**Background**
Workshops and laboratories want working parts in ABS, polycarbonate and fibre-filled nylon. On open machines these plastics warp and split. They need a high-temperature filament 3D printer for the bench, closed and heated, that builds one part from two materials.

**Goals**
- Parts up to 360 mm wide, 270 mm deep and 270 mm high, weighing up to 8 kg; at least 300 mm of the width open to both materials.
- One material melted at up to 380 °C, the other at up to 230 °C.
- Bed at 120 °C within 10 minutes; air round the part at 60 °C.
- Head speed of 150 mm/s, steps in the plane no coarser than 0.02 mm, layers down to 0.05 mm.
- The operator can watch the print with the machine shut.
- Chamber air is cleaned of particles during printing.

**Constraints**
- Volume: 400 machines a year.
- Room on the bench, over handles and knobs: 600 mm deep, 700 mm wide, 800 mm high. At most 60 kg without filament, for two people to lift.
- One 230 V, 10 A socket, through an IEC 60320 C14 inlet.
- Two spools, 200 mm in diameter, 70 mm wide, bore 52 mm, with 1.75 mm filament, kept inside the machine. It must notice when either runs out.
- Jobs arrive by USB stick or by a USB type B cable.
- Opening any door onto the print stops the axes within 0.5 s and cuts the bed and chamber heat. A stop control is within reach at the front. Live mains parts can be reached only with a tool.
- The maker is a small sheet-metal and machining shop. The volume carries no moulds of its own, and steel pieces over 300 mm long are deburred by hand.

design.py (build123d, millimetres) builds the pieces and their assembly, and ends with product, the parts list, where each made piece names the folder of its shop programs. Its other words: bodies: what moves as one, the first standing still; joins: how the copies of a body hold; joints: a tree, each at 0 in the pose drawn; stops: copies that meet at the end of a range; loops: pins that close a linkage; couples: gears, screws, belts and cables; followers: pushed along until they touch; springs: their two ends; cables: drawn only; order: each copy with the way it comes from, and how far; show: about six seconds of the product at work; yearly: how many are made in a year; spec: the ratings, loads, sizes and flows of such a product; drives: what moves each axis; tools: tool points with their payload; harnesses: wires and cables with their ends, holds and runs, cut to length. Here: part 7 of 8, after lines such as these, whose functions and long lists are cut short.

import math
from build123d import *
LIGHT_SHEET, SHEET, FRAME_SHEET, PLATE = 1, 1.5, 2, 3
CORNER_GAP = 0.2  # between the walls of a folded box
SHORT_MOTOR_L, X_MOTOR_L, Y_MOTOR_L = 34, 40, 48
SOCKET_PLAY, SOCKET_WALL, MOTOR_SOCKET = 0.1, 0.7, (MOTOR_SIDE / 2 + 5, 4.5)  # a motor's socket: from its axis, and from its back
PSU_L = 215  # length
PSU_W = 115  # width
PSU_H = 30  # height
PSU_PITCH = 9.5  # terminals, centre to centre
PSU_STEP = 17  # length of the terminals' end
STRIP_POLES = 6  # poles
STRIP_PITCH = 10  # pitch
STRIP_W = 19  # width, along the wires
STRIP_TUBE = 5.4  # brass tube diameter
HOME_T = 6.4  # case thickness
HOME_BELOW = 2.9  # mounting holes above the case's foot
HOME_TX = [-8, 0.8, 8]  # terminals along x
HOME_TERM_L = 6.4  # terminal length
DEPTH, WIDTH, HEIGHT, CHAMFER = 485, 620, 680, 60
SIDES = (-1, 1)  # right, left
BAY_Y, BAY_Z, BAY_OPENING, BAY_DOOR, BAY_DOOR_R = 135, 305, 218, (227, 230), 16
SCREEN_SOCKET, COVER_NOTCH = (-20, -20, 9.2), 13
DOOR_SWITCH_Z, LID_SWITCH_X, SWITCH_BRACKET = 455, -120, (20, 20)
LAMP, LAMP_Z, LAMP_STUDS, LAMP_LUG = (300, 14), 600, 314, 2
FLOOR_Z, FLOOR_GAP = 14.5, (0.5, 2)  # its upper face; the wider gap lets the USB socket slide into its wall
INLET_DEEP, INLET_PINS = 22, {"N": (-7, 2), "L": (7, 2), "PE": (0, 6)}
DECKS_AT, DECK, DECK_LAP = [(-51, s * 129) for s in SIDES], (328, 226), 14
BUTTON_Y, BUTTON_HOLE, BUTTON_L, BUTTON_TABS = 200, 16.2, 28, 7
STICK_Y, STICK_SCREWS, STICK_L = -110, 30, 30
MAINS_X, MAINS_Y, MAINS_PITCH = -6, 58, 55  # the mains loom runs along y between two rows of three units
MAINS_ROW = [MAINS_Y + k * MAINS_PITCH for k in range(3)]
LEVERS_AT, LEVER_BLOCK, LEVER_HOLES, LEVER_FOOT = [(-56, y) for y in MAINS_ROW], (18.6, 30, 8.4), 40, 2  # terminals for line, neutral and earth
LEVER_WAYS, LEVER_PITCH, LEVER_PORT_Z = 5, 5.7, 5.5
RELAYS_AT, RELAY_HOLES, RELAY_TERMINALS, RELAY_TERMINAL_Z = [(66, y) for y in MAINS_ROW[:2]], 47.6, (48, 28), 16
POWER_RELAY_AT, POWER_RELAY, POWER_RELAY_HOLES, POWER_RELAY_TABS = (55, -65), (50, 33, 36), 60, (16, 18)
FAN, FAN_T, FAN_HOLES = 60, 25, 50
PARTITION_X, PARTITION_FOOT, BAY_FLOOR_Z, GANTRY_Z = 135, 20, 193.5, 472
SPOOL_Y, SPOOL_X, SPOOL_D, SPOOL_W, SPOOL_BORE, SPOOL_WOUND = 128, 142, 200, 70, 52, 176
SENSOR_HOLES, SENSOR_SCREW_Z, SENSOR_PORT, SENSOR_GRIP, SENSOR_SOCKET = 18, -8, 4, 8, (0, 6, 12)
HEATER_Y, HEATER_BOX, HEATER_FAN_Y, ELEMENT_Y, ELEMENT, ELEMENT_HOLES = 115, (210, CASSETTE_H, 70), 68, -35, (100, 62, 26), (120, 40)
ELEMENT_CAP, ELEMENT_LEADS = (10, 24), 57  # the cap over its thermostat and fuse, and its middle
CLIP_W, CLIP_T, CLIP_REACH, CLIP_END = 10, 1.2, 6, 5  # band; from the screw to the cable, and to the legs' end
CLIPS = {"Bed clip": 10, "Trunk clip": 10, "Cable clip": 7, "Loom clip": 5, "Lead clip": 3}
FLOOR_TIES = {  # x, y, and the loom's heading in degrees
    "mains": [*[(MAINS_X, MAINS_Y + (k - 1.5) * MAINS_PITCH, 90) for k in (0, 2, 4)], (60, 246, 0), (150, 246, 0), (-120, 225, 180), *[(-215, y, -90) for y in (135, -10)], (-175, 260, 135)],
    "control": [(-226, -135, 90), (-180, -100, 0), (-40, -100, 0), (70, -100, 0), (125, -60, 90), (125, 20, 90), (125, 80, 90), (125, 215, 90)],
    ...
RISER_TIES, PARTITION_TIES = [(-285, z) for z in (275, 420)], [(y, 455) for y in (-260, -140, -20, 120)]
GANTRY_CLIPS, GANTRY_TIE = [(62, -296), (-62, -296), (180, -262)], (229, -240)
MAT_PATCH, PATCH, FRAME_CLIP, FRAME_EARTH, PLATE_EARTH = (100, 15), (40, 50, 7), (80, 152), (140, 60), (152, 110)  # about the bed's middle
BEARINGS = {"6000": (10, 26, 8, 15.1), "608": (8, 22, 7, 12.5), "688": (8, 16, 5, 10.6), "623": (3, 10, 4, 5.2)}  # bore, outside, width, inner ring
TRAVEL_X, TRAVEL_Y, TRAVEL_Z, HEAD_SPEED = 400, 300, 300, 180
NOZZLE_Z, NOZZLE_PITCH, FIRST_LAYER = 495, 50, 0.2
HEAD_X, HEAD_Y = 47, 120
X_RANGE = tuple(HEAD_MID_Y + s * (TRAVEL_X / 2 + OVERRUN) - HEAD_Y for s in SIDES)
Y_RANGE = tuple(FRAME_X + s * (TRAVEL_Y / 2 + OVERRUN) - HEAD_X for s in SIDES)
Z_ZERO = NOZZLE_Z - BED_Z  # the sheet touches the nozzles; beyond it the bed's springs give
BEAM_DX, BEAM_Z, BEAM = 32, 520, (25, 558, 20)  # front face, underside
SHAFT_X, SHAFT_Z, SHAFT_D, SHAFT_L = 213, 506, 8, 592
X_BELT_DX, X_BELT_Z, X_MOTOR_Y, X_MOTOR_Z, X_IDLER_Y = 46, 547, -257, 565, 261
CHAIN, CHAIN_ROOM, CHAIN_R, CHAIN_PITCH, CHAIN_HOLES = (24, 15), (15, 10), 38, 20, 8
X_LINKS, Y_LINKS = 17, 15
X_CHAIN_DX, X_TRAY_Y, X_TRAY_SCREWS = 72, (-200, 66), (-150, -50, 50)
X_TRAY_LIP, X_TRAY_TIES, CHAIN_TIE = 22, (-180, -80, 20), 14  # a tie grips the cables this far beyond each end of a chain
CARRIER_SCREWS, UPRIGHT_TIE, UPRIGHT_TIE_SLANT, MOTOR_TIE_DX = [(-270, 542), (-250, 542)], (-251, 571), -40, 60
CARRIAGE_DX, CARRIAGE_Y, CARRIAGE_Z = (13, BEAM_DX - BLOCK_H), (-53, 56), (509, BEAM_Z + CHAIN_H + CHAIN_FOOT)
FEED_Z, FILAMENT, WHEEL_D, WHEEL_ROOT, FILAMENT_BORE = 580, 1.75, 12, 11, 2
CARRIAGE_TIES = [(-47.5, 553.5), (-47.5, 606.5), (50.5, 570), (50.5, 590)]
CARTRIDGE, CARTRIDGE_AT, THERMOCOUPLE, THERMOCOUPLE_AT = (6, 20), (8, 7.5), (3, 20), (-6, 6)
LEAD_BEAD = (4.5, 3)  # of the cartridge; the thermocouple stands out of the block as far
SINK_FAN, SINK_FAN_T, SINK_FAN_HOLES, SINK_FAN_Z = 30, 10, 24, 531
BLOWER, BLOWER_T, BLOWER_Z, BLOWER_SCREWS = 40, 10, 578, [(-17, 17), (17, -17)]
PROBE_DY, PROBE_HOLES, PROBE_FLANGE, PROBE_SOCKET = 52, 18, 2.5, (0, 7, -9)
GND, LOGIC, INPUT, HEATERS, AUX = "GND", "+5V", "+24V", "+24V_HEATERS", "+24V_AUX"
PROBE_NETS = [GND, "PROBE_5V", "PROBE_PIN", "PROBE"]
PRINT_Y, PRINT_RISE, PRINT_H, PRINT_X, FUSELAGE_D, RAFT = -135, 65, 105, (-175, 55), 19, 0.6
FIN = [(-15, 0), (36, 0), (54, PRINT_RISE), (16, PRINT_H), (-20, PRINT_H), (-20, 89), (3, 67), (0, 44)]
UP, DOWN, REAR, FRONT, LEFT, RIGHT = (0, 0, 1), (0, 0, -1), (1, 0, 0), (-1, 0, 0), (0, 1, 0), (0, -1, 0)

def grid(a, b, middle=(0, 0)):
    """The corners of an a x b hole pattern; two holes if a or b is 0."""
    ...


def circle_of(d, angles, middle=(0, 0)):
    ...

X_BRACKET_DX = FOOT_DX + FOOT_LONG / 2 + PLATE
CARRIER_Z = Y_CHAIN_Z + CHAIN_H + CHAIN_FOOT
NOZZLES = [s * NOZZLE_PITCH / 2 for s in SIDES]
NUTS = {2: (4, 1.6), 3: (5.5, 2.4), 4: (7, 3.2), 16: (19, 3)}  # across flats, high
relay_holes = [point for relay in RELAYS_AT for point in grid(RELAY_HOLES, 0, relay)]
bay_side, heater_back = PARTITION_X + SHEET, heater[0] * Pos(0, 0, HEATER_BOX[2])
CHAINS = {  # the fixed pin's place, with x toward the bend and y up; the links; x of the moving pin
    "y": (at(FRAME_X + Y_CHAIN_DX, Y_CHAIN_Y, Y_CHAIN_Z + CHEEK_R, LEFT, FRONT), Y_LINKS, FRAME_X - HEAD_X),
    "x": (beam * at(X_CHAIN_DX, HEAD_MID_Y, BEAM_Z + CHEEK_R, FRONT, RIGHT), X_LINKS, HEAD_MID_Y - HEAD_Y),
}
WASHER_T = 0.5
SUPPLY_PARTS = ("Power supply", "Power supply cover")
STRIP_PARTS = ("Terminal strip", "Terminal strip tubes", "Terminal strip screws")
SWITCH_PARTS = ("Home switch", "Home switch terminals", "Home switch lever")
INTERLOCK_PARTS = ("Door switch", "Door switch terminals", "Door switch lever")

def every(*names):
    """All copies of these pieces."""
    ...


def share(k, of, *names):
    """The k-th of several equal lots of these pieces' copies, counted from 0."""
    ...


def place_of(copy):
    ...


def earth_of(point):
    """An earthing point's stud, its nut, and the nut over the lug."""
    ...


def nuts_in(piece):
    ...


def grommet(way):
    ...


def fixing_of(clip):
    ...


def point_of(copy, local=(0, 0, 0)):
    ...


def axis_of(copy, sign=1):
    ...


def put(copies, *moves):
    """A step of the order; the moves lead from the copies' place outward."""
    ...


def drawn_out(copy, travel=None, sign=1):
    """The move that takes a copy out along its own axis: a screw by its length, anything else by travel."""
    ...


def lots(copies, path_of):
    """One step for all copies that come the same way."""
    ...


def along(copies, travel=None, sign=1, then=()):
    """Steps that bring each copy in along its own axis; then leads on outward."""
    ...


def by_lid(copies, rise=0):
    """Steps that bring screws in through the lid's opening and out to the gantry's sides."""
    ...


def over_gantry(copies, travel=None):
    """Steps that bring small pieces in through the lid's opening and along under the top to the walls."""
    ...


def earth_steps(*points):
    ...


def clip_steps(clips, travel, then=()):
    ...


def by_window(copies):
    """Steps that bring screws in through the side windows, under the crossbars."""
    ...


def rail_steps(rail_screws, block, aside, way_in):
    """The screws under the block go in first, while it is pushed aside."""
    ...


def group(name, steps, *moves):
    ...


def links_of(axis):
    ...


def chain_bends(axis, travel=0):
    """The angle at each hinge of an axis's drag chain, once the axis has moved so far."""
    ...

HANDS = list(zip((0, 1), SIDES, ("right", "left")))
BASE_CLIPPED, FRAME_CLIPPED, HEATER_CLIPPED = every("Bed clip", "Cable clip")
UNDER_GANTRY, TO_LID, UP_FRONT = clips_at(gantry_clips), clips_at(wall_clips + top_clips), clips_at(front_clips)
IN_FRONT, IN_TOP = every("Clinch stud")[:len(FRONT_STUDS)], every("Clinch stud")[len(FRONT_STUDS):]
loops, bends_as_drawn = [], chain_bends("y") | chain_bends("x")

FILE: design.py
def electrics_steps():
    """The floor is fitted out and wired at the bench, and goes in from below; the leads to the base's walls are then plugged through the hatches."""
    return [
        *group("electrics", [
            put("Base floor-1"), *along(every("Clinch nut")[-len(relay_holes):], 20), *earth_steps("floor"), *along(every("Board standoff"), 20), *along(every("Standoff screw")),
            *group("controller", [put("Controller-1"), put("USB socket-1", (0, 0, 20))], (0, 0, 40)), *along(every("Board screw")),
            *along(every(*SUPPLY_PARTS), 60), *along(every(*STRIP_PARTS), 60), *along(every("Solid state relay", "Power relay", "Lever terminal"), 60),
            *along(every("Supply screw", "Relay screw", "Power relay screw", "Strip screw", "Terminal screw")), *along(earth_of("floor")[2], 60),
        ], (0, FLOOR_GAP[1] - CORNER_GAP, 0), (0, 0, -100)),
        *along(every("Floor screw")), *along(every("Rubber foot"), 20, -1), *along(every("Rubber foot screw"), 30), *along(earth_of("inlet")[2], 15, then=[(-110, 0, 0), (0, 0, 100)]),
    ]


def bed_steps():
    return [
        *along(every("Hanger spacer"), 20),
        *group("bed", [
            put("Bed frame-1"), *along(every("Bed hanger"), 40), *earth_steps("bed"), *along(every("Bed spring"), 20),
            *group("heated plate", [
                put("Build plate-1"), *along("Heater mat-1", 20, -1), *along(every("Levelling screw")), *along(every("Spring seat"), 50, -1), *along("Build sheet-1", 20),
            ], (0, 0, 60)),
            *along(every("Levelling nut"), 30),
        ], (0, 0, 250)),
        *along(every("Hanger screw")), *along("Earth washer-1", 70, then=[(150, 0, 0)]),
        *along(["Plate earth screw-1", earth_of("bed")[2]], 70, then=[(150, 0, 0)]), *clip_steps([BASE_CLIPPED, FRAME_CLIPPED], 30, [(250, 0, 0)]),
    ]

def shell_steps():
    def side(name, s):
        return group(name.lower(), [put(f"{name}-1"), *along(nuts_in(name), 20)], (0, 30 * s, 0))

    out_below = (0, 0, -450)
    return [
        *group("shell", [
            put("Back panel-1"), put("Lid switch bracket-1", (0, 0, -30)), *along(every("Top clinch nut") + nuts_in("Back panel"), 20), *along(IN_TOP, 20, -1),
            *group("inner frame", [put("Partition-1"), *along(nuts_in("Partition"), 20), put("Bay floor-1", (30, 0, 0)), put("Gantry plate-1", (0, 0, 30))], (-500, 0, 0)), *side("Right side", -1),
            *group("front", [
                put("Front panel-1"), *along(nuts_in("Front panel"), 120),
                put(["Sill-1", "Catch plate-1", "Door stop-1", "Door switch bracket-1", "Screen ledge-1"], (120, 0, 0)), *along(IN_FRONT, 20, -1), *earth_steps("shell", "front"),
            ], (-120, 0, 0)), *side("Left side", 1),
            put(every("Catch magnet"), (-20, 0, 0)), *along(every("Grip", "Grille"), 40),
            *along(every("Spindle screw")), *along(every("Spool hub"), 130), *along(every("Spindle"), 130),
            *along([grommet("bay"), grommet("riser")], 20, then=[(0, 100, 0), (120, 0, 0)]), *along(grommet("partition"), 20, then=[(0, 100, 0), (0, 0, -100), (120, 0, 0)]),
            *along("Chamber thermistor-1", 30, then=[(0, 0, -70), (120, 0, 0)]), *along("Thermistor nut-1", 40, then=[out_below]),
            *[step for k, s, hand in HANDS for step in (
                *group(f"{hand} sensor", [put(f"{hand.title()} sensor bracket-1"), put(f"Run-out sensor-{k + 1}", (20, 0, 0)), *along(share(k, 2, "Sensor screw")), *along(f"Inlet tube-{k + 1}", 20)],
                       (0, 0, -60), (0, -s * 100, 0), (80, 0, 0)),
                *along(share(k, 2, "Sensor bracket screw"), 100, then=[(0, -s * 100, 0), (80, 0, 0)]))],
            *group("heater", [
                put("Heater plate-1"), put(["Chamber fan-1", "Chamber element-1"], (40, 0, 0)), *along(share(1, 2, "Fan screw") + every("Element screw")), *along(share(1, 2, "Fan nut") + every("Element nut"), 40),
                *group("heater box", [put("Heater box-1"), *earth_steps("heater")], (60, 0, 0)), *along(share(0, 2, "Box screw")), *along([grommet("heater box"), grommet("fan box")], 20),
                *along(earth_of("heater")[2], 20), *clip_steps([HEATER_CLIPPED], 20),
            ], (-120, 0, 0), out_below),
            *group("filter", [put("Filter plate-1"), *along("Filter gasket-1", 20), *along("Filter-1", 40), *along("Filter box-1", 50), *along(share(1, 2, "Box screw")), put("Fan-2", (40, 0, 0)), *along(every("Filter fan screw"))], (-120, 0, 0), out_below),
            *along(every("Cassette screw"), 60, then=[out_below]),
            put("Touch screen-1", (4, 0, 0), (20, 0, 15), (36, 0, 0), out_below),
            *along(every("Z switch screw")), put(every("Switch spacer"), (0, 40, 0), out_below), put(share(0, 3, *SWITCH_PARTS), (0, 40, 0), out_below), *along(every("Switch nut"), 10),
        ], (0, 0, 450)),
        *by_window(every("Shell screw")), *along(earth_of("shell")[2], 15, then=[(0, -120, 0), (0, 0, 120), (-60, 0, 0)]),
    ]


def chain_steps(k, axis):
    """The links are sprung together, and the chain is laid on its tray."""
    fixed, moving = share(k, 2, "Drag chain fixed end", "Drag chain moving end")
    return [{"group": f"{axis} chain", "steps": [put(fixed), *[{"put": [copy], "in_place": "opened"} for copy in (*links_of(axis), moving)]]}, {"put": [f"@{axis} chain"], "in_place": "threaded"}]


def gantry_steps():
    def seated(n):
        return [put(f"Pillow block-{n}"), *along([f"Shaft bearing inner-{n}", f"Shaft bearing outer-{n}"], 20, -1)]

    def through_lid(s, dx=0, rise=25):
        return (0, 0, rise), (0, -s * 130, 0), *([(dx, 0, 0)] if dx else []), (0, 0, 250)

    def rail_on_bed(k):
        return [put(f"Rail bed-{k + 1}"), *along(share(k, 2, "Y rail", "Y block"), 20), *rail_steps(share(k, 2, "Y rail screw"), f"Y block-{k + 1}", [-75, 0, 0], along),
                *along(share(k, 3, "Rail stop"), 20), *along(share(k, 3, "Stop screw"))]

    by_bay = (0, 0, -70), (90, 0, 0)
    return [
        *over_gantry(every("Gantry grommet", "Tube grommet"), 20),
        {"group": "cross shaft", "steps": [
            put("Cross shaft-1"), *group("middle bearing", seated(2), (0, -200, 0)), put("Shaft pulley-2", (0, -160, 0)),
            {"put": ["Drive belt-1"], "in_place": "threaded"},  # over the shaft's free end, before the right bearing closes it
            *group("right bearing", seated(1), (0, -60, 0)), *group("left bearing", seated(3), (0, 60, 0)),
            *along(every("Shaft shim"), 30), *along(["Shaft pulley-1", "Shaft pulley-3"], 30), *along(every("Shaft pulley screw")),
        ]},
        {**put("@cross shaft", (0, 0, 15), (0, 65, 0), (-550, 0, 0)), "turn": {"at": [SHAFT_X, -SHAFT_L / 2, SHAFT_Z], "axis": UP, "angle": 42}},
        *by_lid(every("Pillow screw"), 35), *over_gantry("Switch grommet-1", 20),
        *group("y motor", [put(["Y motor-1", "Y motor shaft-1"]), put("Y motor bracket-1", (0, 90, 0)), *along(every("Y motor screw")), *along("Motor pulley-1", 30), *along(share(0, 2, "Motor pulley screw"))],
               (-10, 0, 0), (0, 40, 0), *by_bay),
        *along(every("Y bracket screw")), *along("Pulley guard-1", 30, then=by_bay), *along(every("Guard screw"), 30, then=by_bay),
        *[step for k, s, _ in HANDS for step in (
            put(f"Top housing-{k + 1}", *through_lid(s)), put(f"Rod holder-{2 * k + 5}", *through_lid(s, 60)), put(f"Rod holder-{2 * k + 6}", *through_lid(s)))],
        *[put(share(k, 2, "Housing washer") + share(k + 2, 4, "Holder washer"), *through_lid(s, 20)) for k, s, _ in HANDS],
        *by_lid(every("Top housing screw") + share(1, 2, "Holder screw", "Holder set screw"), 25),
        *[step for k, s, hand in HANDS for step in (
            *group(f"{hand} rail", rail_on_bed(k), (0, 0, 2), (-20, 0, 0), (0, -s * 130, 0), (-480, 0, 0)), put(f"Idler bracket-{k + 1}", *through_lid(s, 120)))],
        *by_lid(every("Rail bed screw", "Idler bracket screw"), 25),
        *[step for k, s, hand in HANDS for step in (put([f"Idler-{k + 1}", f"Idler race-{k + 1}"], *through_lid(s, 120)), put(f"{hand.title()} foot-1", *through_lid(s, -30)))],
        *by_lid(every("Y idler screw", "Foot screw"), 30),
        put(share(1, 3, *SWITCH_PARTS), *through_lid(-1, -120, 50)), *by_lid(share(0, 2, "Switch screw"), 30),
        put("Y chain tray-1", *through_lid(-1, 20, 50)), *by_lid(every("Y tray screw"), 45),
        {"put": every("Y belt"), "in_place": "wound"},
        *[put(f"Belt clamp-{k + 1}", (0, 0, 2), (45, 0, 0), (0, -s * 130, 0), (-80, 0, 0), (0, 0, 250)) for k, s, _ in HANDS], *by_lid(every("Clamp screw")[:4], 25),
        {"group": "beam", "steps": [
            put("Beam-1"), *along(["X rail-1", "X block-1"], 20), *rail_steps(every("X rail screw"), "X block-1", [0, -75, 0], along),
            *along(share(2, 3, "Rail stop"), 20), *along(share(2, 3, "Stop screw")),
            *along("X chain tray-1", 20, -1), *along(every("X tray screw")), *along(share(2, 3, *SWITCH_PARTS), 20), *along(share(1, 2, "Switch screw")),
        ]},
        {**put("@beam", (0, 0, 10), (0, 45, 0), (-420, 0, 0)), "turn": {"at": [HEAD_X + BEAM_DX, -BEAM[1] / 2, BEAM_Z], "axis": UP, "angle": 38}},
        *by_lid(every("Beam screw"), 10),
        put("Idler spacer-1", *through_lid(1)), put(["Idler-3", "Idler race-3"], *through_lid(1)), *by_lid("X idler screw-1"),
        *group("x motor", [
            put(["X motor-1", "X motor shaft-1"]), put("X motor bracket-1", (0, 0, -40)), *along(every("X motor screw")), *along("Motor pulley-2", 70), *along(share(1, 2, "Motor pulley screw")),
            put("Y chain carrier-1", (50, 0, 0)), *along(every("Carrier screw")),
        ], *through_lid(-1, -40, 45)),
        *by_lid(every("X bracket screw")),
        *chain_steps(0, "y"), *by_lid(share(0, 4, "Chain screw"), 25), *along(share(1, 4, "Chain screw"), 25, then=[(50, 0, 0), *through_lid(-1, -120, 60)]),
        *chain_steps(1, "x"), *along(share(2, 4, "Chain screw"), 35, then=[(-60, 0, 0), (0, 0, 200)]),
    ]


def fitting_steps():
    """Door switches, lamp, and the saddles of the guide tubes."""
    by_door = [(0, 120, 0), (0, 0, -90), (-120, 0, 0)]
    return [
        *over_gantry(every("Tube saddle"), 14), *over_gantry(every("Saddle screw"), 16),
        *along("Lamp-1", 25, then=[(0, 0, -90), (-80, 0, 0)]), *along(every("Stud nut")[:2], 25, then=[(0, 0, -90), (-80, 0, 0)]),
        *along(share(0, 2, *INTERLOCK_PARTS), 10, then=by_door), *along(share(0, 2, "Door switch screw"), then=by_door),
        *along(share(1, 2, *INTERLOCK_PARTS), 30, then=[(0, 0, 60)]), *along(share(1, 2, "Door switch screw"), then=[(0, 0, 60)]),
    ]


def head_steps():
    def hot_end(k, block, nozzle):
        return [put(block), *along(share(k, 2, "Cartridge heater", "Thermocouple"), 30), *along(share(k, 2, "Block screw")), *along(nozzle, 20, -1), *along(f"Heat break-{k + 1}", 20),
                *along(f"Sink liner-{k + 1}", 10), *along(f"Heat sink-{k + 1}", 50)]

    return [
        *group("head", [
            put("Carriage-1"), *along("Switch pin-1", 20), put("Belt anchor-1", (30, 0, 0)), *along(every("Anchor screw"), 30), *along(every("Tube fitting"), 20),
            *[step for k, _, hand in HANDS for step in group(f"{hand} feed motor", [put(share(k, 2, "Feed motor", "Feed motor shaft")), *along(f"Feed wheel-{k + 1}", 30), *along(f"Wheel screw-{k + 1}")], (50, 0, 0))],
            *along(every("Feed motor screw")), *along(every("Pivot sleeve"), 40),
            *[step for k, _, hand in HANDS for step in group(f"{hand} lever", [put(f"Feed lever-{k + 1}"), *along(share(k, 2, "Roller inner", "Roller outer"), 20), *along(f"Roller screw-{k + 1}")], (-40, 0, 0))],
            *along(share(0, 2, "Feeder washer"), 8), *along(every("Pivot screw")),
            *[step for k, _, hand in HANDS for step in group(f"{hand} pinch screw", [put(f"Pinch screw-{k + 1}"), *along(f"Feeder washer-{k + 3}", 30, -1), *along(f"Pinch sleeve-{k + 1}", 30, -1),
                                                                               *along(f"Pinch spring-{k + 1}", 30, -1)], (0, 15, 0), (0, 0, 40))],
            *along(every("Probe spacer"), 20, -1), *along("Probe-1", 60, -1), *along(every("Probe screw")),
            *group("right hot end", hot_end(0, "Copper heater block-1", "Steel nozzle-1"), (0, 0, -80)),
            *group("left hot end", hot_end(1, "Aluminium heater block-1", "Brass nozzle-1"), (0, 0, -80)), *along(every("Sink screw")),
        ], (-70, 0, 0), (0, 0, 220)),
        *along(every("Carriage screw")), {"put": ["X belt-1"], "in_place": "wound"},
        put("Belt clamp-3", (2, 0, 0), (0, -150, 0), (0, 0, 200)), *along(share(2, 3, "Clamp screw"), then=[(0, 80, 0), (0, 0, 200)]),
        *group("head board", [put("X chain carrier-1"), *along(every("Head standoff"), 20, -1), *along("Head board-1", 20), *along(every("Head board screw"))], (0, 0, 25), (-40, 0, 0), (0, 0, 100)),
        *along(every("Stay post"), 100), *along("Tube stay-1", 100), *along(every("Stay screw"), 100), *along(share(3, 4, "Chain screw"), 25, then=[(0, 60, 0), (0, 0, 200)]),
        *group("fans", [put("Fan plate-1"), put(every("Sink fan", "Part blower"), (-30, 0, 0)), *along(every("Sink fan screw", "Blower screw"))], (-30, 0, 0), (0, 0, 200)),
        *along(every("Fan plate screw")), put("Part duct-1", (-60, 0, 0), (0, 0, 220)), *along(every("Duct screw")),
    ]


def closing_steps():
    """Once the looms lie in the shell, their clips are shut and the covers go on."""
    def over_deck(screw):
        x, y, _ = point_of(screw)
        return drawn_out(screw, 10), (-100 - x, 0, 0), (0, 0, 92), (0, math.copysign(WIDTH / 2 + 60, y) - y, 0)

    in_bay, aloft = every("Trunk clip")[:2] + UNDER_GANTRY[2:], every("Trunk clip")[2:] + TO_LID
    return [
        *[step for clip in in_bay for step in clip_steps([clip], 20, [(0, 0, BAY_Z + 70 - point_of(clip)[2]), (0, 100, 0), (100, 0, 0)])],
        *clip_steps(UNDER_GANTRY[:2], 100, [(0, -60, 0)]), *over_gantry(aloft, 14), *over_gantry([fixing_of(clip) for clip in aloft], 16),
        *[step for clip in UP_FRONT for step in clip_steps([clip], 12, [(0, 200, 0), (0, 0, 500 - point_of(clip)[2]), (-60, 0, 0)])],
        put("Screen cover-1", (60, 0, 0), (100, 0, 0), (0, -250, 0)), *along(every("Stud nut")[-4:], 150, then=[(0, -250, 0)]),
        *[put(deck, (0, 0, 40), (0, DECKS_AT[1][1] - 20 - y, 0), (0, 0, 114), (-400, 0, 0)) for deck, (_, y) in zip(every("Deck"), DECKS_AT)],
        *lots(every("Deck washer"), over_deck), *lots(every("Deck screw"), over_deck),
    ]


def door_steps():
    def hinges(k):
        return share(k, 3, "Hinge fixed leaf", "Hinge moving leaf")

    return [
        *along(every("Filament"), 200), *group("print", [put("Sample print-1"), put("Print support-1", (0, 80, 0))], (0, 0, 3), (-400, 0, 0)),
        *along(every("Spool"), 130), *along(every("Spool nut"), 60),
        *[step for k, _, hand in HANDS for step in group(f"{hand} spool door", [
            put(f"Spool door-{k + 1}"), *along(hinges(k) + [f"Spool door magnet-{k + 1}"], 20, -1), *along(f"Spool door pad-{k + 1}", 20, -1),
            *along(share(k, 2, "Spool door screw")), *along(share(k, 2, "Spool door nut"), 10),
        ], (30, 0, 0))],
        *group("front door", [
            put("Door leaf-1"), *along(nuts_in("Door leaf"), 20), *earth_steps("door"), *along(["Door pane-1", "Handle-2", "Hot sign-1"] + hinges(2), 20), *along(every("Door pane screw", "Door handle screw", "Door hinge screw")), *along(every("Door pane nut"), 10),
        ], (-30, 0, 0)),
        *along(every("Hinge screw")), *along([earth_of("front")[2], earth_of("door")[2]], 15, then=[(0, -120, 0), (0, 0, 20), (100, 0, 0), (0, 0, 400)]), *along(every("Hinge packer"), 20),
        *group("lid", [
            put("Lid-1"), *along(["Handle-1", "Hot sign-2"] + every("Lid magnet", "Lid hinge fixed leaf", "Lid hinge moving leaf"), 20), *along(every("Lid handle screw") + share(0, 2, "Lid hinge screw")),
            *along(every("Hinge backing"), 20, -1), *along(every("Lid hinge nut"), 12),
        ], (0, 0, 30)),
        *along(share(1, 2, "Lid hinge screw")),
        *along(every("Side pane"), 20), *along(every("Pane screw")),
    ]


def head_moves(*stations, tick=0.08):
    steps = []
    for start, end in zip(stations, stations[1:]):
        ticks = math.ceil(max(abs(end[joint] - start[joint]) for joint in ("x axis", "y axis")) / HEAD_SPEED / tick)
        for k in range(1, ticks + 1):
            move = {joint: start[joint] + (value - start[joint]) * k / ticks for joint, value in end.items()}
            move |= {name: bend - bends_as_drawn[name] for axis in CHAINS for name, bend in chain_bends(axis, move[f"{axis} axis"]).items()}
            steps.append({"move": {joint: round(value, 3) for joint, value in move.items()}, "seconds": tick, "steady": True})
    return steps


def station(x, y, z, fed=(0, 0)):
    """The axes' values, and the turns that go with so many millimetres of each filament."""
    turns = {f"{hand} {wheel}": math.degrees(2 * fed[k] / d) for k, s, hand in HANDS for wheel, d in (("feeder", WHEEL_ROOT), ("roller", -BEARINGS["623"][1]), ("spool", s * SPOOL_WOUND))}
    return {"x axis": x, "y axis": y, "z axis": z, **turns}


def show_steps():
    (right, left), (front, rear), top = [PRINT_Y - y - HEAD_Y for y in NOZZLES], (Y_RANGE[0], PRINT_X[0] + FIN[3][0] - HEAD_X), Z_ZERO - FIRST_LAYER - PRINT_H
    return [
        {"light": True, "seconds": 0.2},
        *head_moves(station(0, 0, 0), station(X_RANGE[0], Y_RANGE[1], 0), station(right, rear, top), station(right, front, top, (20, 0)),
                    station(left, front, top, (20, 0)), station(left, rear, top, (20, 20)), station(X_RANGE[1], 0, -110, (20, 20))),
        {"move": {"lid": 100, "front door": 100, "right spool door": 85, "left spool door": 85}, "seconds": 1.2},
    ]


# ======== Wiring
# Mains wires are of PVC in the base and of silicone in the warm shell; those at the heater blocks are of glass silk.
# Motors, switches and sensors have thin jacketed PTFE cables, which in the drag chains are of a fine-stranded kind.

THIN, MOTOR_WIRE, HOT_MAINS = "AWG26 PTFE", "AWG24 PTFE", "1 mm2 silicone flex"
CABLE_D = {(2, 0.14): 2.2, (4, 0.08): 3, (4, 0.14): 2.7, (4, 0.25): 3, (4, 0.34): 3.5, (16, 0.14): 4.9}  # by cores and mm2
CORE_COLOURS = "white brown green yellow grey pink blue red black violet grey-pink red-blue white-green brown-green white-yellow yellow-brown".split()  # DIN 47100
IN_CHAIN = "PTFE flex chain cable"
EARTH, PHASE_COLOURS, MOTOR_PINS = "green-yellow", "green black red blue", [4, 1, 3, 6]
MARKED = "a marker sleeve with the socket's number"


def phases(motor):
    return [f"{motor}_{phase}" for phase in ("A2", "A1", "B1", "B2")]


HEAD_PINS = [  # the trunk's plug on the head board, row by row
    AUX, "SINK_FANS", *phases("FEED_LEFT"), *PROBE_NETS, HEATERS, "HOT_LEFT",
    AUX, "BLOWER", *phases("FEED_RIGHT"), "RIGHT_K_N", "RIGHT_K_P", "LEFT_K_N", "LEFT_K_P", HEATERS, "HOT_RIGHT",
]


def way_of(copy, local):
    return [round(v, 3) + 0.0 for v in (place_of(copy) * Pos(local)).position - place_of(copy).position]


def on_beam(dx, y, z):
    return [HEAD_X + dx, y, z]


def on_head(dx, dy, z):
    return [HEAD_X + dx, HEAD_Y + dy, z]


def header(number, board="Controller-1", **more):
    return {"board": board, "ref": f"J{number}", **more}


def end_on(copy, by, local, out, row, **more):
    """A plug or lead; place and directions are the copy's own."""
    return {"on": copy, "by": by, "at": point_of(copy, local), "out": way_of(copy, out), "row": way_of(copy, row), **more}


def terminals(copy, by, places, out, **more):
    """Single wire ends, numbered from 1 in the order of their places on the copy."""
    middle = [sum(values) / len(places) for values in zip(*places)]
    return {"on": copy, "by": by, "at": point_of(copy, middle), "out": way_of(copy, out), "pins": {str(k): point_of(copy, place) for k, place in enumerate(places, 1)}, **more}


def motor_plug(copy, length):
    return end_on(copy, "JST PH 6", (0, MOTOR_SOCKET[0], MOTOR_SOCKET[1] - length), LEFT, REAR)


def switch_tags(copy, other):
    """The common tag and the closing (1) or opening (2) one."""
    return terminals(copy, "solder", [(HOME_TX[k], -HOME_BELOW - HOME_TERM_L, HOME_T / 2) for k in (0, other)], RIGHT)


def supply_forks(*poles):
    return terminals("Power supply-1", "fork M3.5", [((PSU_L - PSU_STEP) / 2, 3 - PSU_W / 2 + (k - 0.5) * PSU_PITCH, PSU_H - 13) for k in poles], REAR, row=UP)


def relay_forks(n, s):
    """A solid state relay's load (-1) or control (1) terminals."""
    return terminals(f"Solid state relay-{n}", "fork M4" if s < 0 else "fork M3", [(s * RELAY_TERMINALS[0] / 2, y, RELAY_TERMINAL_Z) for _, y in grid(0, RELAY_TERMINALS[1])], (s, 0, 0), row=UP)


def relay_tabs(*columns):
    return terminals("Power relay-1", "spade 6.3", [(k * POWER_RELAY_TABS[0], y, POWER_RELAY[2]) for k in columns for _, y in grid(0, POWER_RELAY_TABS[1])], UP)


def strip_ferrules(s, *poles):
    """The strip's side toward the mains loom (1) or the loads (-1)."""
    return terminals("Terminal strip tubes-1", "ferrule", [((k - 0.5 - STRIP_POLES / 2) * STRIP_PITCH, s * (STRIP_W / 2 - 2), 1.2 + STRIP_TUBE / 2) for k in poles], (0, s, 0))


def lug(point, out):
    stud, nut, _ = earth_of(point)
    return {"on": stud, "by": "ring M4", "at": point_of(nut, (0, 0, NUTS[4][1])), "out": out, "row": axis_of(nut)}


FLOOR_IN = "Floor screw-1"  # the step at which the floor's looms are plugged into what the base carries
INLINE = {"Bed": ((152, -12), LEFT), "Heater fan": ((160, 270), REAR), "Filter fan": ((145, -110), REAR)}  # plug pairs on the base floor, and the side of their loads


def inline(name, of_load):
    point, side = INLINE[name]
    return {"by": "JST SM 2", "at": [*point, FLOOR_Z + 4], "out": [v if of_load else -v for v in side], "row": [side[1], side[0], 0], "mates": f"Control.{name}" if of_load else f"{name}.plug"}


def clips(prefix, copies):
    return {f"{prefix}{k}": {"by": copy, "at": point_of(copy, (d / 2 + CLIP_REACH, 0, d / 2 + CLIP_T)), "along": way_of(copy, LEFT)}
            for k, copy in enumerate(copies, 1) for d in [CLIPS[copy.rpartition("-")[0]]]}


def tie(copy, point, way):
    return {"tie": copy, **breakout(point, way)}


def floor_ties(loom, *across):
    """Ties f1, f2 and so on, round a loom that is so thick at each."""
    return {f"f{k}": tie("Base floor-1", (x, y, FLOOR_Z + d / 2), (*circle_of(2, [heading])[0], 0)) for k, ((x, y, heading), d) in enumerate(zip(FLOOR_TIES[loom], across), 1)}


def breakout(point, way):
    return {"at": list(point), "along": [round(v, 3) for v in way]}


def through(copy, sign=1):
    """Two points that lead a loom through a grommet, along its axis or against it."""
    return [point_of(copy, (0, 0, sign * z - 1)) for z in (-8, 8)]


def covered(cover, *via, **more):
    return {"via": list(via), "cover": cover, **more}


def pins_of(end, count):
    """An end is "name.pin" if the pins follow on from that one, or else (name, pins)."""
    if not isinstance(end, str):
        return end
    name, first = end.split(".")
    return name, range(int(first), int(first) + count)


def wires(size, amps, nets, colours, one, other):
    """A wire for each net."""
    (a, a_pins), (b, b_pins) = pins_of(one, len(nets)), pins_of(other, len(nets))
    return [[net, f"{a}.{i}", f"{b}.{j}", f"{size} {colour}", 0 if colour == EARTH else amps] for net, i, j, colour in zip(nets, a_pins, b_pins, colours.split(), strict=True)]


def cable(mm2, amps, nets, one, other, kind="PTFE cable", colours=CORE_COLOURS):
    """A cable with a core for each net; amps holds for all cores, or is a list."""
    count = len(nets)
    (a, a_pins), (b, b_pins), loads = pins_of(one, count), pins_of(other, count), amps if isinstance(amps, list) else [amps] * count
    return {"kind": f"{count}x{mm2} {kind}", "d": CABLE_D[count, mm2], "from": a, "to": b,
            "cores": [[net, str(i), str(j), colour, load] for net, i, j, colour, load in zip(nets, a_pins, b_pins, colours, loads)]}


def mains_loom():
    rails = {name: terminals(copy, "spring", [(LEVER_BLOCK[0] / 2, (k - LEVER_WAYS // 2) * LEVER_PITCH, LEVER_PORT_Z) for k in range(LEVER_WAYS)], REAR)
             for name, copy in zip(("line", "neutral", "earth"), every("Lever terminal"))}
    return {
        "name": "Mains", "after": "Terminal screw-1",
        "ends": {
            "inlet": terminals("Mains inlet-1", "spade 6.3", [(*INLET_PINS[pin], -INLET_DEEP) for pin in ("L", "N", "PE")], DOWN, after=FLOOR_IN),
            "button": terminals("Start button-1", "spade 2.8", [(*point, -BUTTON_L) for point in grid(BUTTON_TABS, BUTTON_TABS)], DOWN, after=FLOOR_IN),
            "relay": relay_tabs(0, -1), **rails, "supply": supply_forks(1, 2, 3), "bed": relay_forks(1, -1), "chamber": relay_forks(2, -1), "strip": strip_ferrules(1, 1, 2, 3, 4, 5, 6),
            "stud": {**lug("inlet", LEFT), "after": FLOOR_IN}, "floor": lug("floor", FRONT), "shell": {**lug("shell", DOWN), "after": "Shell screw-4"},
        },
        "holds": {**floor_ties("mains", 8.4, 10, 11, 6.2, 6.2, 9, 5.6, 5.6, 3), **{f"b{k}": breakout((MAINS_X, y, FLOOR_Z + 6), LEFT) for k, y in enumerate(MAINS_ROW, 1)}},
        "runs": [
            ["relay", 125, [30, -65, 76], [2, -62, 50], "f1", 83.5, "b1", 28, "f2", 28, "b2", 55.5, "b3", 28, "f3", 96, [12, 236, 18], "f4", 91, "f5", 76, "inlet"],
            *[[f"b{k}", 40, end] for k, ends in enumerate((("line", "bed"), ("neutral", "chamber"), ("earth", "strip")), 1) for end in ends], ["f3", 53, "floor"], ["f5", 100, [176, 250, 35], [168, 246, 68], "stud"],
            ["f3", 132, [-35, 224, 19], "f6", 150, [-195, 198, 18], "f7", 146, "f8", 122, [-212, -68, 26], [-192, -82, 32], "supply"],
            ["f6", 96, "button"], ["f6", 68, "f9", 135, *through(grommet("shell earth")), [-222, 285, 104], "shell"],
        ],
        "wires": [
            *wires("1.5 mm2", 9.2, ["L_IN", "N_IN"], "brown blue", "inlet.1", "relay.1"),
            *wires("1.5 mm2", 9.2, ["L"], "brown", "relay.3", "line.1"), *wires("1.5 mm2", 9.2, ["N"], "blue", "relay.4", "neutral.1"),
            *wires("1 mm2", 1, ["L_IN", "N_IN"], "brown blue", "relay.1", ("button", [1, 3])),
            *wires("1 mm2", 1, ["L"], "brown", "button.2", "line.5"), *wires("1 mm2", 1, ["N"], "blue", "button.4", "neutral.5"),
            *wires("1 mm2", 1, ["L"], "brown", "line.4", "supply.1"), *wires("1 mm2", 1, ["N"], "blue", "neutral.4", "supply.2"),
            *[wire for load, amps, way, pole in (("bed", 4.3, 2, 1), ("chamber", 3.9, 3, 4)) for wire in (
                *wires("1 mm2", amps, ["L"], "brown", f"line.{way}", f"{load}.1"), *wires("1 mm2", amps, [f"{load.upper()}_L"], "black", f"{load}.2", f"strip.{pole}"),
                *wires("1 mm2", amps, ["N"], "blue", f"neutral.{way}", f"strip.{pole + 1}"), *wires("1 mm2", 0, ["PE"], EARTH, f"earth.{way - 1}", f"strip.{pole + 2}"))],
            *[wire for one, other in (("inlet.3", "stud.1"), ("stud.1", "floor.1"), ("floor.1", "earth.3"), ("earth.4", "supply.3"), ("earth.5", "shell.1")) for wire in wires("1.5 mm2", 0, ["PE"], EARTH, one, other)],
        ],
    }


def control_loom():
    return {
        "name": "Control", "after": "Terminal screw-1",
        "ends": {
            "sense": header(11), "relays": header(13), "fans": header(14), "cooling": header(15), "coil": relay_tabs(1), "bed": relay_forks(1, 1), "chamber": relay_forks(2, 1),
            "stop": terminals("Stop button-1", "spade 2.8", [(*point, -BUTTON_L) for point in grid(BUTTON_TABS, 0)], DOWN, after=FLOOR_IN),
            "fan": end_on("Fan-1", "lead", (-FAN / 2, -FAN / 4, 5), FRONT, LEFT, after=FLOOR_IN), **{name: inline(name, False) for name in INLINE},
        },
        "holds": {**floor_ties("control", 7, 7, 7, 7, 6, 5.3, 4.6, 4.4), "b": breakout((-195, -168, 64), FRONT)},
        "runs": [
            ["relays", 36, "b", 82, [-222, -166, 50], "f1", 67, [-215, -108, 18], "f2", 141, "f3", 111, "f4", 82, [113, -92, 17], "f5", 81, "f6", 61, "f7", 136, "f8"],
            ["fans", 58, [-165, -188, 68], "b"], ["cooling", 72, [-160, -190, 72], "b"], ["sense", 85, [-220, -180, 58], "f1"],
            ["f4", 120, [102, -85, 45], [85, -66, 76], "coil"], ["f6", 55, "bed"], ["f7", 52, "chamber"], ["f8", 108, [116, 246, 25], [104, 290, 30], "fan"],
            ["f2", 110, [-155, -92, 24], [-160, -70, 48], "stop"], ["f4", 65, "Filter fan"], ["f5", 50, "Bed"], ["f8", 70, [127, 246, 25], "Heater fan"],
        ],
        "wires": [*wires("AWG24", 0.08, [AUX], "red", "relays.1", "stop.1"), *wires("AWG24", 0.08, ["RUN"], "red", "stop.2", "coil.1"), *wires("AWG24", 0.08, ["HOLD_RELAY"], "white", "relays.2", "coil.2")],
        "cables": [cable(0.14, 0.01, [AUX, "BED_RELAY"], "relays.3", "bed.1"), cable(0.14, 0.01, [AUX, "CHAMBER_RELAY"], "relays.5", "chamber.1"),
                   cable(0.14, 0.08, [AUX, GND], "cooling.1", "fan.1"), cable(0.14, 0.29, [AUX, "HEATER_FAN"], "fans.1", "Heater fan.1"),
                   cable(0.14, 0.08, [AUX, "FILTER_FAN"], "fans.3", "Filter fan.1"), cable(0.14, 0.001, ["BED_TEMP", GND], "sense.1", "Bed.1")],
    }


def base_leads():
    def lift(k, hand, holds, *via):
        return {"name": f"{hand.title()} lift", "after": FLOOR_IN, "holds": holds, "runs": [["board", *via, "motor"]],
                "ends": {"board": header(6 + k, keyed=MARKED), "motor": motor_plug(f"Lift motor-{k + 1}", SHORT_MOTOR_L)},
                "cables": [cable(0.25, 1.2, phases(f"Z_{hand.upper()}"), "board.1", ("motor", MOTOR_PINS))]}

    return [
        {"name": "Supply", "after": "Terminal screw-1", "ends": {"supply": supply_forks(6, 7), "board": header(1, out=LEFT)}, "runs": [["supply", 92, "board"]],
         "wires": wires("1.5 mm2", 8.8, [GND, INPUT], "black red", "supply.1", "board.1")},
        lift(0, "right", {}, 115, [-82, -266, 66], [-62, -244, 32]),
        lift(1, "left", floor_ties("lift", *[3.4] * 3), 129, [-82, -250, 66], [-74, -215, 32], "f1", 149.5, [-74, -128, 28], [-74, -100, 26], "f2", 148, "f3", 149, [-56, 224, 30]),
        {"name": "Stick", "after": FLOOR_IN, "ends": {"socket": end_on("Stick socket-1", "mould", (0, 0, -STICK_L), DOWN, REAR), "board": header(12)},
         "runs": [["socket", 184, [-185, -130, 62], [-183, -180, 74], [-192, -238, 76], "board"]],
         "cables": [{"kind": "USB cable", "d": 3.5, "from": "socket", "to": "board", "cores": [
             [net, str(k), str(k), colour, amps] for k, (net, colour, amps) in enumerate(zip(("STICK_5V", "STICK_DM", "STICK_DP", GND, GND), ("red", "white", "green", "black", "grey"), (0.1, 0, 0, 0.1, 0)), 1)]}]},
    ]


def heater_leads():
    """The bed's loom rolls in a U under the frame; its mains cable is sheathed right up to the mat. The cassettes' leads come down into the base."""
    def fan(name, amps, lead, *via):
        return {"name": name, "after": "Shell screw-4", "ends": {"fan": lead, "plug": inline(name, True)}, "holds": floor_ties(name.lower(), 2),
                "runs": [["fan", *via, "f1", 34, "plug"]], "wires": wires(THIN, amps, [AUX, name.upper().replace(" ", "_")], "red black", "fan.1", "plug.1")}

    return [
        {"name": "Bed", "after": "Earth washer-1",
         "ends": {"strip": strip_ferrules(-1, 1, 2, 3), "plug": inline("Bed", True), "frame": lug("bed", LEFT),
                  "mat": end_on("Heater mat-1", "lead", (MAT_PATCH[0], MAT_PATCH[1] + PATCH[1] / 2, -4.5), LEFT, REAR, pitch=4),
                  "plate": {"on": "Build plate-1", "by": "ring M3", "at": point_of("Earth washer-1", (0, 0, WASHER_T)), "out": RIGHT, "row": DOWN}},
         "holds": {**floor_ties("bed", 8, 8), **clips("c", [BASE_CLIPPED, FRAME_CLIPPED]), "below": breakout((120, 14, 48), (1, 1, -1)), "above": breakout((68, 125, 293), RIGHT)},
         "runs": [["strip", 33, "f2", 145, [125, 150, 25], [156, 110, 18], "f1", 72, "below", 70, [148, 22, 24], "plug"],
                  covered("braid", "below", 142, *through(grommet("bed")), [102, -1, 109], [84, -3, 113], "c1", 480, [-90, 30, 115], [-150, 80, 190], [-100, 135, 270], "c2", 58, "above"),
                  ["above", 96, [60, 80, 316], "mat"], ["above", 65, "frame", 120, [80, 90, 290], [72, 75, 304], [100, 72, 318], "plate"]],
         "wires": [*wires(HOT_MAINS, 0, ["PE"], EARTH, "strip.3", "frame.1"), *wires(HOT_MAINS, 0, ["PE"], EARTH, "frame.1", "plate.1")],
         "cables": [{"kind": "2x1 silicone flex cable", "d": 6.2, "from": "strip", "to": "mat", "cores": [["BED_L", "1", "1", "brown", 4.3], ["N", "2", "2", "blue", 4.3]]},
                    {"kind": "2x0.14 silicone flex cable 300 V", "d": 2.8, "from": "plug", "to": "mat", "cores": [["BED_TEMP", "1", "3", "white", 0.001], [GND, "2", "4", "black", 0.001]]}]},
        {"name": "Heater", "after": grommet("heater box"),
         "ends": {"element": end_on("Chamber element-1", "lead", (ELEMENT_LEADS, 0, ELEMENT[2]), UP, LEFT, pitch=8), "box": lug("heater", (0, -2, -1)), "strip": {**strip_ferrules(-1, 4, 5, 6), "after": "Shell screw-4"}},
         "holds": {**clips("c", [HEATER_CLIPPED]), **{name: {**hold, "after": "Shell screw-4"} for name, hold in floor_ties("heater", 6, 6).items()}},
         "runs": [["element", 116, *through(grommet("heater box")), [222, 120, 139], "c1"], ["box", 31, "c1"],
                  covered("sleeve", "c1", 245, [215, 30, 135], [222, 30, 112], *through(grommet("heater"), -1), [205, 85, 28], "f1", 140, [165, 178, 20], [125, 183, 25], "f2"), ["f2", 33, "strip"]],
         "wires": [*wires(HOT_MAINS, 3.9, ["CHAMBER_L", "N"], "black blue", "strip.1", "element.1"), *wires(HOT_MAINS, 0, ["PE"], EARTH, "strip.3", "box.1")]},
        fan("Heater fan", 0.29, end_on("Chamber fan-1", "lead", (FAN / 4, 2 - FAN / 2, 0), DOWN, REAR), 278, *through(grommet("fan box")), [230, 190, 135], *through(grommet("heater fan"), -1), [224, 225, 20], [222, 262, 17]),
        fan("Filter fan", 0.08, end_on("Fan-2", "lead", (FAN / 2, FAN / 4, 5), REAR, LEFT), 225, [195, -60, 160], [210, -45, 130], [215, -85, 115], *through(grommet("filter fan"), -1), [210, -108, 25]),
        {"name": "Door strap", "after": "Hinge screw-12", "ends": {"panel": lug("front", UP), "door": lug("door", DOWN)}, "runs": [["panel", 110, [-218, 250, 385], "door"]],
         "wires": wires("1.5 mm2 silicone flex", 0, ["PE"], EARTH, "panel.1", "door.1")},
    ]


def front_loom():
    return {
        "name": "Front", "after": "Duct screw-1",
        "ends": {"board": header(10), "screen": end_on("Touch screen-1", "JST XH 4", SCREEN_SOCKET, FRONT, LEFT), "door": switch_tags("Door switch terminals-1", 1),
                 "lamp": end_on("Lamp-1", "solder", (-LAMP[0] / 2, 4, 9), FRONT, UP)},
        "holds": clips("c", UP_FRONT),
        "runs": [
            ["board", 148, [-218, -255, 68], [-212, -282, 66], *through(grommet("front")), "c1", 146, "c2", 146, "c3", 129, [-237, -261, GANTRY_Z], "c4", 92, [-237, -245, 590], "c5"],
            ["c1", 112, [-235, -266, 172], [-233, -236, 190], "screen"], ["c3", 74, [-214, -262, DOOR_SWITCH_Z], "door"], ["c5", 56, "lamp"],
        ],
        "cables": [cable(0.14, 0.001, ["DOOR_SHUT", "DOOR_FEED"], "board.1", "door.1"), cable(0.14, 0.17, ["LAMP", AUX], "board.7", "lamp.1"),
                   cable(0.14, 0.3, [LOGIC, "SCREEN_TX", "SCREEN_RX", GND], "board.3", "screen.1")],
    }

def sensor_loom():
    """It climbs the partition, apart from the motors' trunk."""
    return {
        "name": "Sensors", "after": "Duct screw-1",
        "ends": {"board": header(9, fitted_in_place=True), "air": end_on("Chamber thermistor-1", "lead", (0, 0, 9), UP, REAR),
                 "z": switch_tags("Home switch terminals-1", 2), "y": switch_tags("Home switch terminals-2", 2),
                 "lid": {**switch_tags("Door switch terminals-2", 1), "out": RIGHT},  # bent aside, as the guide tubes pass under it
                 **{hand: end_on(f"Run-out sensor-{k + 1}", "JST XH 2", SENSOR_SOCKET, UP, LEFT) for k, _, hand in HANDS}},
        "holds": {**floor_ties("sensors", 6.6, 6.6), **clips("g", UNDER_GANTRY), **clips("c", TO_LID), "plate": tie("Gantry plate-1", (*GANTRY_TIE, GANTRY_Z + 1.2), LEFT),
                  **{f"r{k}": tie("Partition-1", (bay_side + 3.3, *point), UP) for k, point in enumerate(RISER_TIES, 1)},
                  **{f"p{k}": tie("Partition-1", (bay_side + 2.3, *point), LEFT) for k, point in enumerate(PARTITION_TIES, 1)}},
        "runs": [
            covered("ties", "board", 272, [-218, -207, 72], [-229, -214, 45], [-195, -222, 18], "f1", 141, "f2",
                    325, [148, -262, 30], *through(grommet("sensors")), *through(grommet("riser")), "r1", 146, "r2"),
            ["r2", 50, "p1", 121, "p2", 121, "p3", 141, "p4", 118, [175, 165, 453], [208, 175, 451], "left"], ["p1", 50, [156, -240, 450], "air"], ["p3", 135, [170, 12, 455], [216, 21, 445], "right"],
            ["r2", 132, [153, -294, 446], *through(grommet("partition"), -1), [88, -301, 463], "g1", 125, "g2", 46, [-84, -302, 450], "z"],
            ["r2", 77, [152, -274, 458], "g3", 94, [218, -262, 454], *through("Switch grommet-1"), "plate", 33, "y"],
            ["g3", 164, [216, -278, 454], [232, -290, GANTRY_Z], "c1", 108, [236, -285, 592], "c2", 165, [236, -198, 610], [220, -215, 668], "c3", 122, "c4", 110.5, "c5", 85, [-105, -245, 668], "lid"],
        ],
        "cables": [cable(0.14, 0.001, nets, f"board.{2 * k + 1}", f"{name}.1") for k, (name, nets) in enumerate((
            ("air", ["CHAMBER_TEMP", GND]), ("y", ["Y_HOME", GND]), ("z", ["Z_HOME", GND]), ("right", ["RUNOUT_RIGHT", GND]), ("left", ["RUNOUT_LEFT", GND]), ("lid", ["GUARD", "DOOR_SHUT"])))],
    }


def trunk():
    """Up the right rear corner, through the Y chain, along the X tray's lip and back through the X chain to the head."""
    def head_pins(nets, *more):
        return "head", [*[HEAD_PINS.index(net) + 1 for net in nets], *more]

    def in_chain(links):
        return links * CHAIN_PITCH + 2 * beyond + 1.5  # the bend is so much longer than its links

    def on_tongue(bracket, s):
        return tie(bracket, point_of(bracket, (s * beyond, 0, 0)), way_of(bracket, (-s, 0, 0)))

    r, beyond, lip = 4.1, CHAIN_PITCH + CHAIN_TIE, X_CHAIN_DX + CHAIN[0] / 2 + 2 * SHEET + 0.5
    on_walls, signals = clips("c", every("Trunk clip")), [*phases("FEED_RIGHT"), *phases("FEED_LEFT"), *PROBE_NETS]
    type_k = [f"{hand.upper()}_K_{pole}" for _, _, hand in HANDS for pole in "PN"]
    return {
        "name": "Trunk", "after": "Duct screw-1",
        "ends": {"heat": header(2, out=LEFT), "couples": header(3, out=LEFT), "feed": header(4), "beam": header(5), "drive": header(8, keyed=MARKED),
                 "y": motor_plug("Y motor-1", Y_MOTOR_L), "x": motor_plug("X motor-1", X_MOTOR_L), "home": switch_tags("Home switch terminals-3", 2), "head": header(1, "Head board-1", fitted_in_place=True)},
        "holds": {
            **floor_ties("trunk", 6.5, 10, 10, 10), **on_walls, "b": breakout((*on_walls["c2"]["at"][:2], 375), UP),
            **{f"{axis} {end}": on_tongue(f"Drag chain {part} end-{n}", s) for n, axis in enumerate(CHAINS, 1) for s, end, part in zip(SIDES, ("tray", "carrier"), ("fixed", "moving"))},
            "upright": tie("Y chain carrier-1", on_beam(X_BRACKET_DX + SHEET + r, *UPRIGHT_TIE), (0, *circle_of(2, [UPRIGHT_TIE_SLANT])[0])),
            "top": tie("Y chain carrier-1", on_beam(MOTOR_TIE_DX, X_MOTOR_Y, CARRIER_Z + SHEET + 1.5), FRONT),
            **{f"lip{k}": tie("X chain tray-1", on_beam(lip + r, y, BEAM_Z + X_TRAY_LIP / 2 + 1), LEFT) for k, y in enumerate(X_TRAY_TIES, 1)},
        },
        "runs": [
            ["couples", 100, [-158, -118, 32], "f1"], ["heat", 65, [-124, -122, 32], "f1"], ["f1", 122, [-50, -150, 18], "f2"],
            ["feed", 138, [-76, -183, 78], [-45, -185, 35], "f2"], ["beam", 130, [-78, -208, 70], [-45, -193, 35], "f2"], ["drive", 140, [-78, -230, 70], [-42, -202, 35], "f2"],
            ["f2", 131, "f3", 110, [200, -194, 20], "f4"], covered("ties", "f4", 258, [219, -274, 36], *through(grommet("trunk")), *through(grommet("bay")), "c1"),
            ["c1", 143, "b", 52.5, "c2", 109, [226, -296, GANTRY_Z], [229, -301, 506], "c3", 35, "c4", 44, "c5", 110, "y tray"],
            ["b", 145, [205, -268, 420], [165, -250, 444], "y"],
            {"via": ["y tray", in_chain(Y_LINKS), "y carrier"], "chain": True},
            ["y carrier", 92, on_beam(102, -291, 602), on_beam(102, -272, 589), on_beam(84, -262, 580), "upright"],
            ["y carrier", 92, on_beam(98, -291, 608), on_beam(98, -260, 616), "top", 88, on_beam(25, X_MOTOR_Y, 618), on_beam(3, X_MOTOR_Y, 616), "x"],
            ["upright", 105, on_beam(80, -218, 525), on_beam(55, -212, 515), "home"],
            ["upright", 84, "lip1", 100.5, "lip2", 100.5, "lip3", 122, on_beam(110, 62, 530), on_beam(91, 84, 527), "x tray"],
            {"via": ["x tray", in_chain(X_LINKS), "x carrier"], "chain": True},
            ["x carrier", 105, on_head(72, 56, 605), on_head(43, 56, 624), "head"],
        ],
        "cables": [
            cable(0.25, 1.5, phases("Y"), "drive.1", ("y", MOTOR_PINS)), cable(0.25, 1.3, phases("X"), "beam.1", ("x", MOTOR_PINS), IN_CHAIN), cable(0.14, 0.001, ["X_HOME", GND], "beam.5", "home.1", IN_CHAIN),
            cable(0.14, [1] * 8 + [0.3] * 4 + [0.13] * 4, [*signals, "BLOWER", AUX, AUX, "SINK_FANS"], "feed.1", head_pins(signals, 14, 13, 1, 2), IN_CHAIN),
            cable(0.34, 2.1, [HEATERS, "HOT_RIGHT", HEATERS, "HOT_LEFT"], "heat.1", ("head", [23, 24, 11, 12]), IN_CHAIN),
            cable(0.08, 0, type_k, "couples.1", head_pins(type_k), f"screened {IN_CHAIN} for two type K couples", ["green", "white"] * 2),
        ],
    }


def head_leads():
    """The units' own leads climb the carriage's two edges to the head board."""
    def leads(k, s, hand, ends, holds, runs, more):
        side, n, middle = hand.upper(), k + 1, sum(CARRIAGE_DX) / 2
        return {
            "name": f"{hand.title()} head", "after": "Duct screw-1", "runs": runs,
            "holds": {"low": breakout(on_head(middle, s * 44, 524), UP), **holds,
                      **{f"t{j}": tie("Carriage-1", on_head(middle, CARRIAGE_Y[k] + 2 * s, z), UP) for j, (_, z) in enumerate(CARRIAGE_TIES[2 * k:2 * n], 1)}},
            "ends": {**{name: header(2 + 3 * k + j, "Head board-1", keyed=MARKED) for j, name in enumerate(("hot", "feed", "cool"))}, "motor": motor_plug(f"Feed motor-{n}", SHORT_MOTOR_L),
                     "cartridge": end_on(f"Cartridge heater-{n}", "lead", (0, 0, CARTRIDGE[1] + LEAD_BEAD[1]), UP, REAR), "couple": end_on(f"Thermocouple-{n}", "lead", (0, 0, THERMOCOUPLE[1]), UP, REAR),
                     "fan": end_on(f"Sink fan-{n}", "lead", (s * SINK_FAN / 2, -SINK_FAN / 4, 3), (s, 0, 0), LEFT), **ends},
            "wires": [*wires("AWG22 mica glass", 2.1, [HEATERS, f"HOT_{side}"], "red red", "cartridge.1", "hot.1"), *wires("AWG28 glass-braided", 0, [f"{side}_K_P", f"{side}_K_N"], "green white", "couple.1", "hot.3"),
                      *wires(THIN, 0.06, [AUX, "SINK_FANS"], "red black", "fan.1", "cool.1"), *wires(MOTOR_WIRE, 1, phases(f"FEED_{side}"), PHASE_COLOURS, "feed.1", ("motor", MOTOR_PINS)), *more],
        }

    return [
        leads(*HANDS[0], {"blow": header(8, "Head board-1"), "blower": end_on("Part blower-1", "lead", (-BLOWER / 2, 10, -3), FRONT, LEFT)},
              {"high": breakout(on_head(30, -46, 628), REAR)},
              [["cartridge", 24, "low"], ["couple", 38, on_head(19, -27, 507), "low"], covered("sleeve", "low", 33, "t1", 53.2, "t2", 31, "high"), ["high", 50, on_head(56, -46, 626), "hot"],
               ["fan", 50, on_head(-2, -48, 540), "t1"], ["blower", 65, on_head(-8, -42, 586), "t2"], ["high", 50, on_head(35, -22, 642), "cool"], ["high", 38, on_head(36, -28, 639), "blow"],
               ["motor", 48, on_head(49, -27, 638), "feed"]],
              wires(THIN, 0.08, [AUX, "BLOWER"], "red black", "blower.1", "blow.1")),
        leads(*HANDS[1], {"touch": header(9, "Head board-1"), "probe": end_on("Probe-1", "PicoBlade 5", PROBE_SOCKET, LEFT, REAR)},
              {"mid": breakout(on_head(17, 56, 618), UP), "high": breakout(on_head(52, 30, 640), (2, -1, 0))},
              [["cartridge", 24, "low"], ["couple", 38, on_head(19, 27, 507), "low"], covered("sleeve", "low", 51, on_head(15, 59, 546), "t1", 20.3, "t2", 28.5, "mid", 53, "high"),
               ["fan", 61, on_head(-12, 59, 550), "t1"], ["probe", 49, on_head(6, 66, 542), "t1"], ["motor", 58, on_head(36, 55, 590), "mid"],
               ["high", 41, on_head(74, 32, 630), "hot"], ["high", 55, "cool"], ["high", 58, on_head(74, 2, 643), "touch"], ["high", 68, on_head(70, -8, 645), "feed"]],
              wires(THIN, 0.3, [*PROBE_NETS[:3], GND, PROBE_NETS[3]], "brown red orange black white", "touch.1", "probe.1")),
    ]
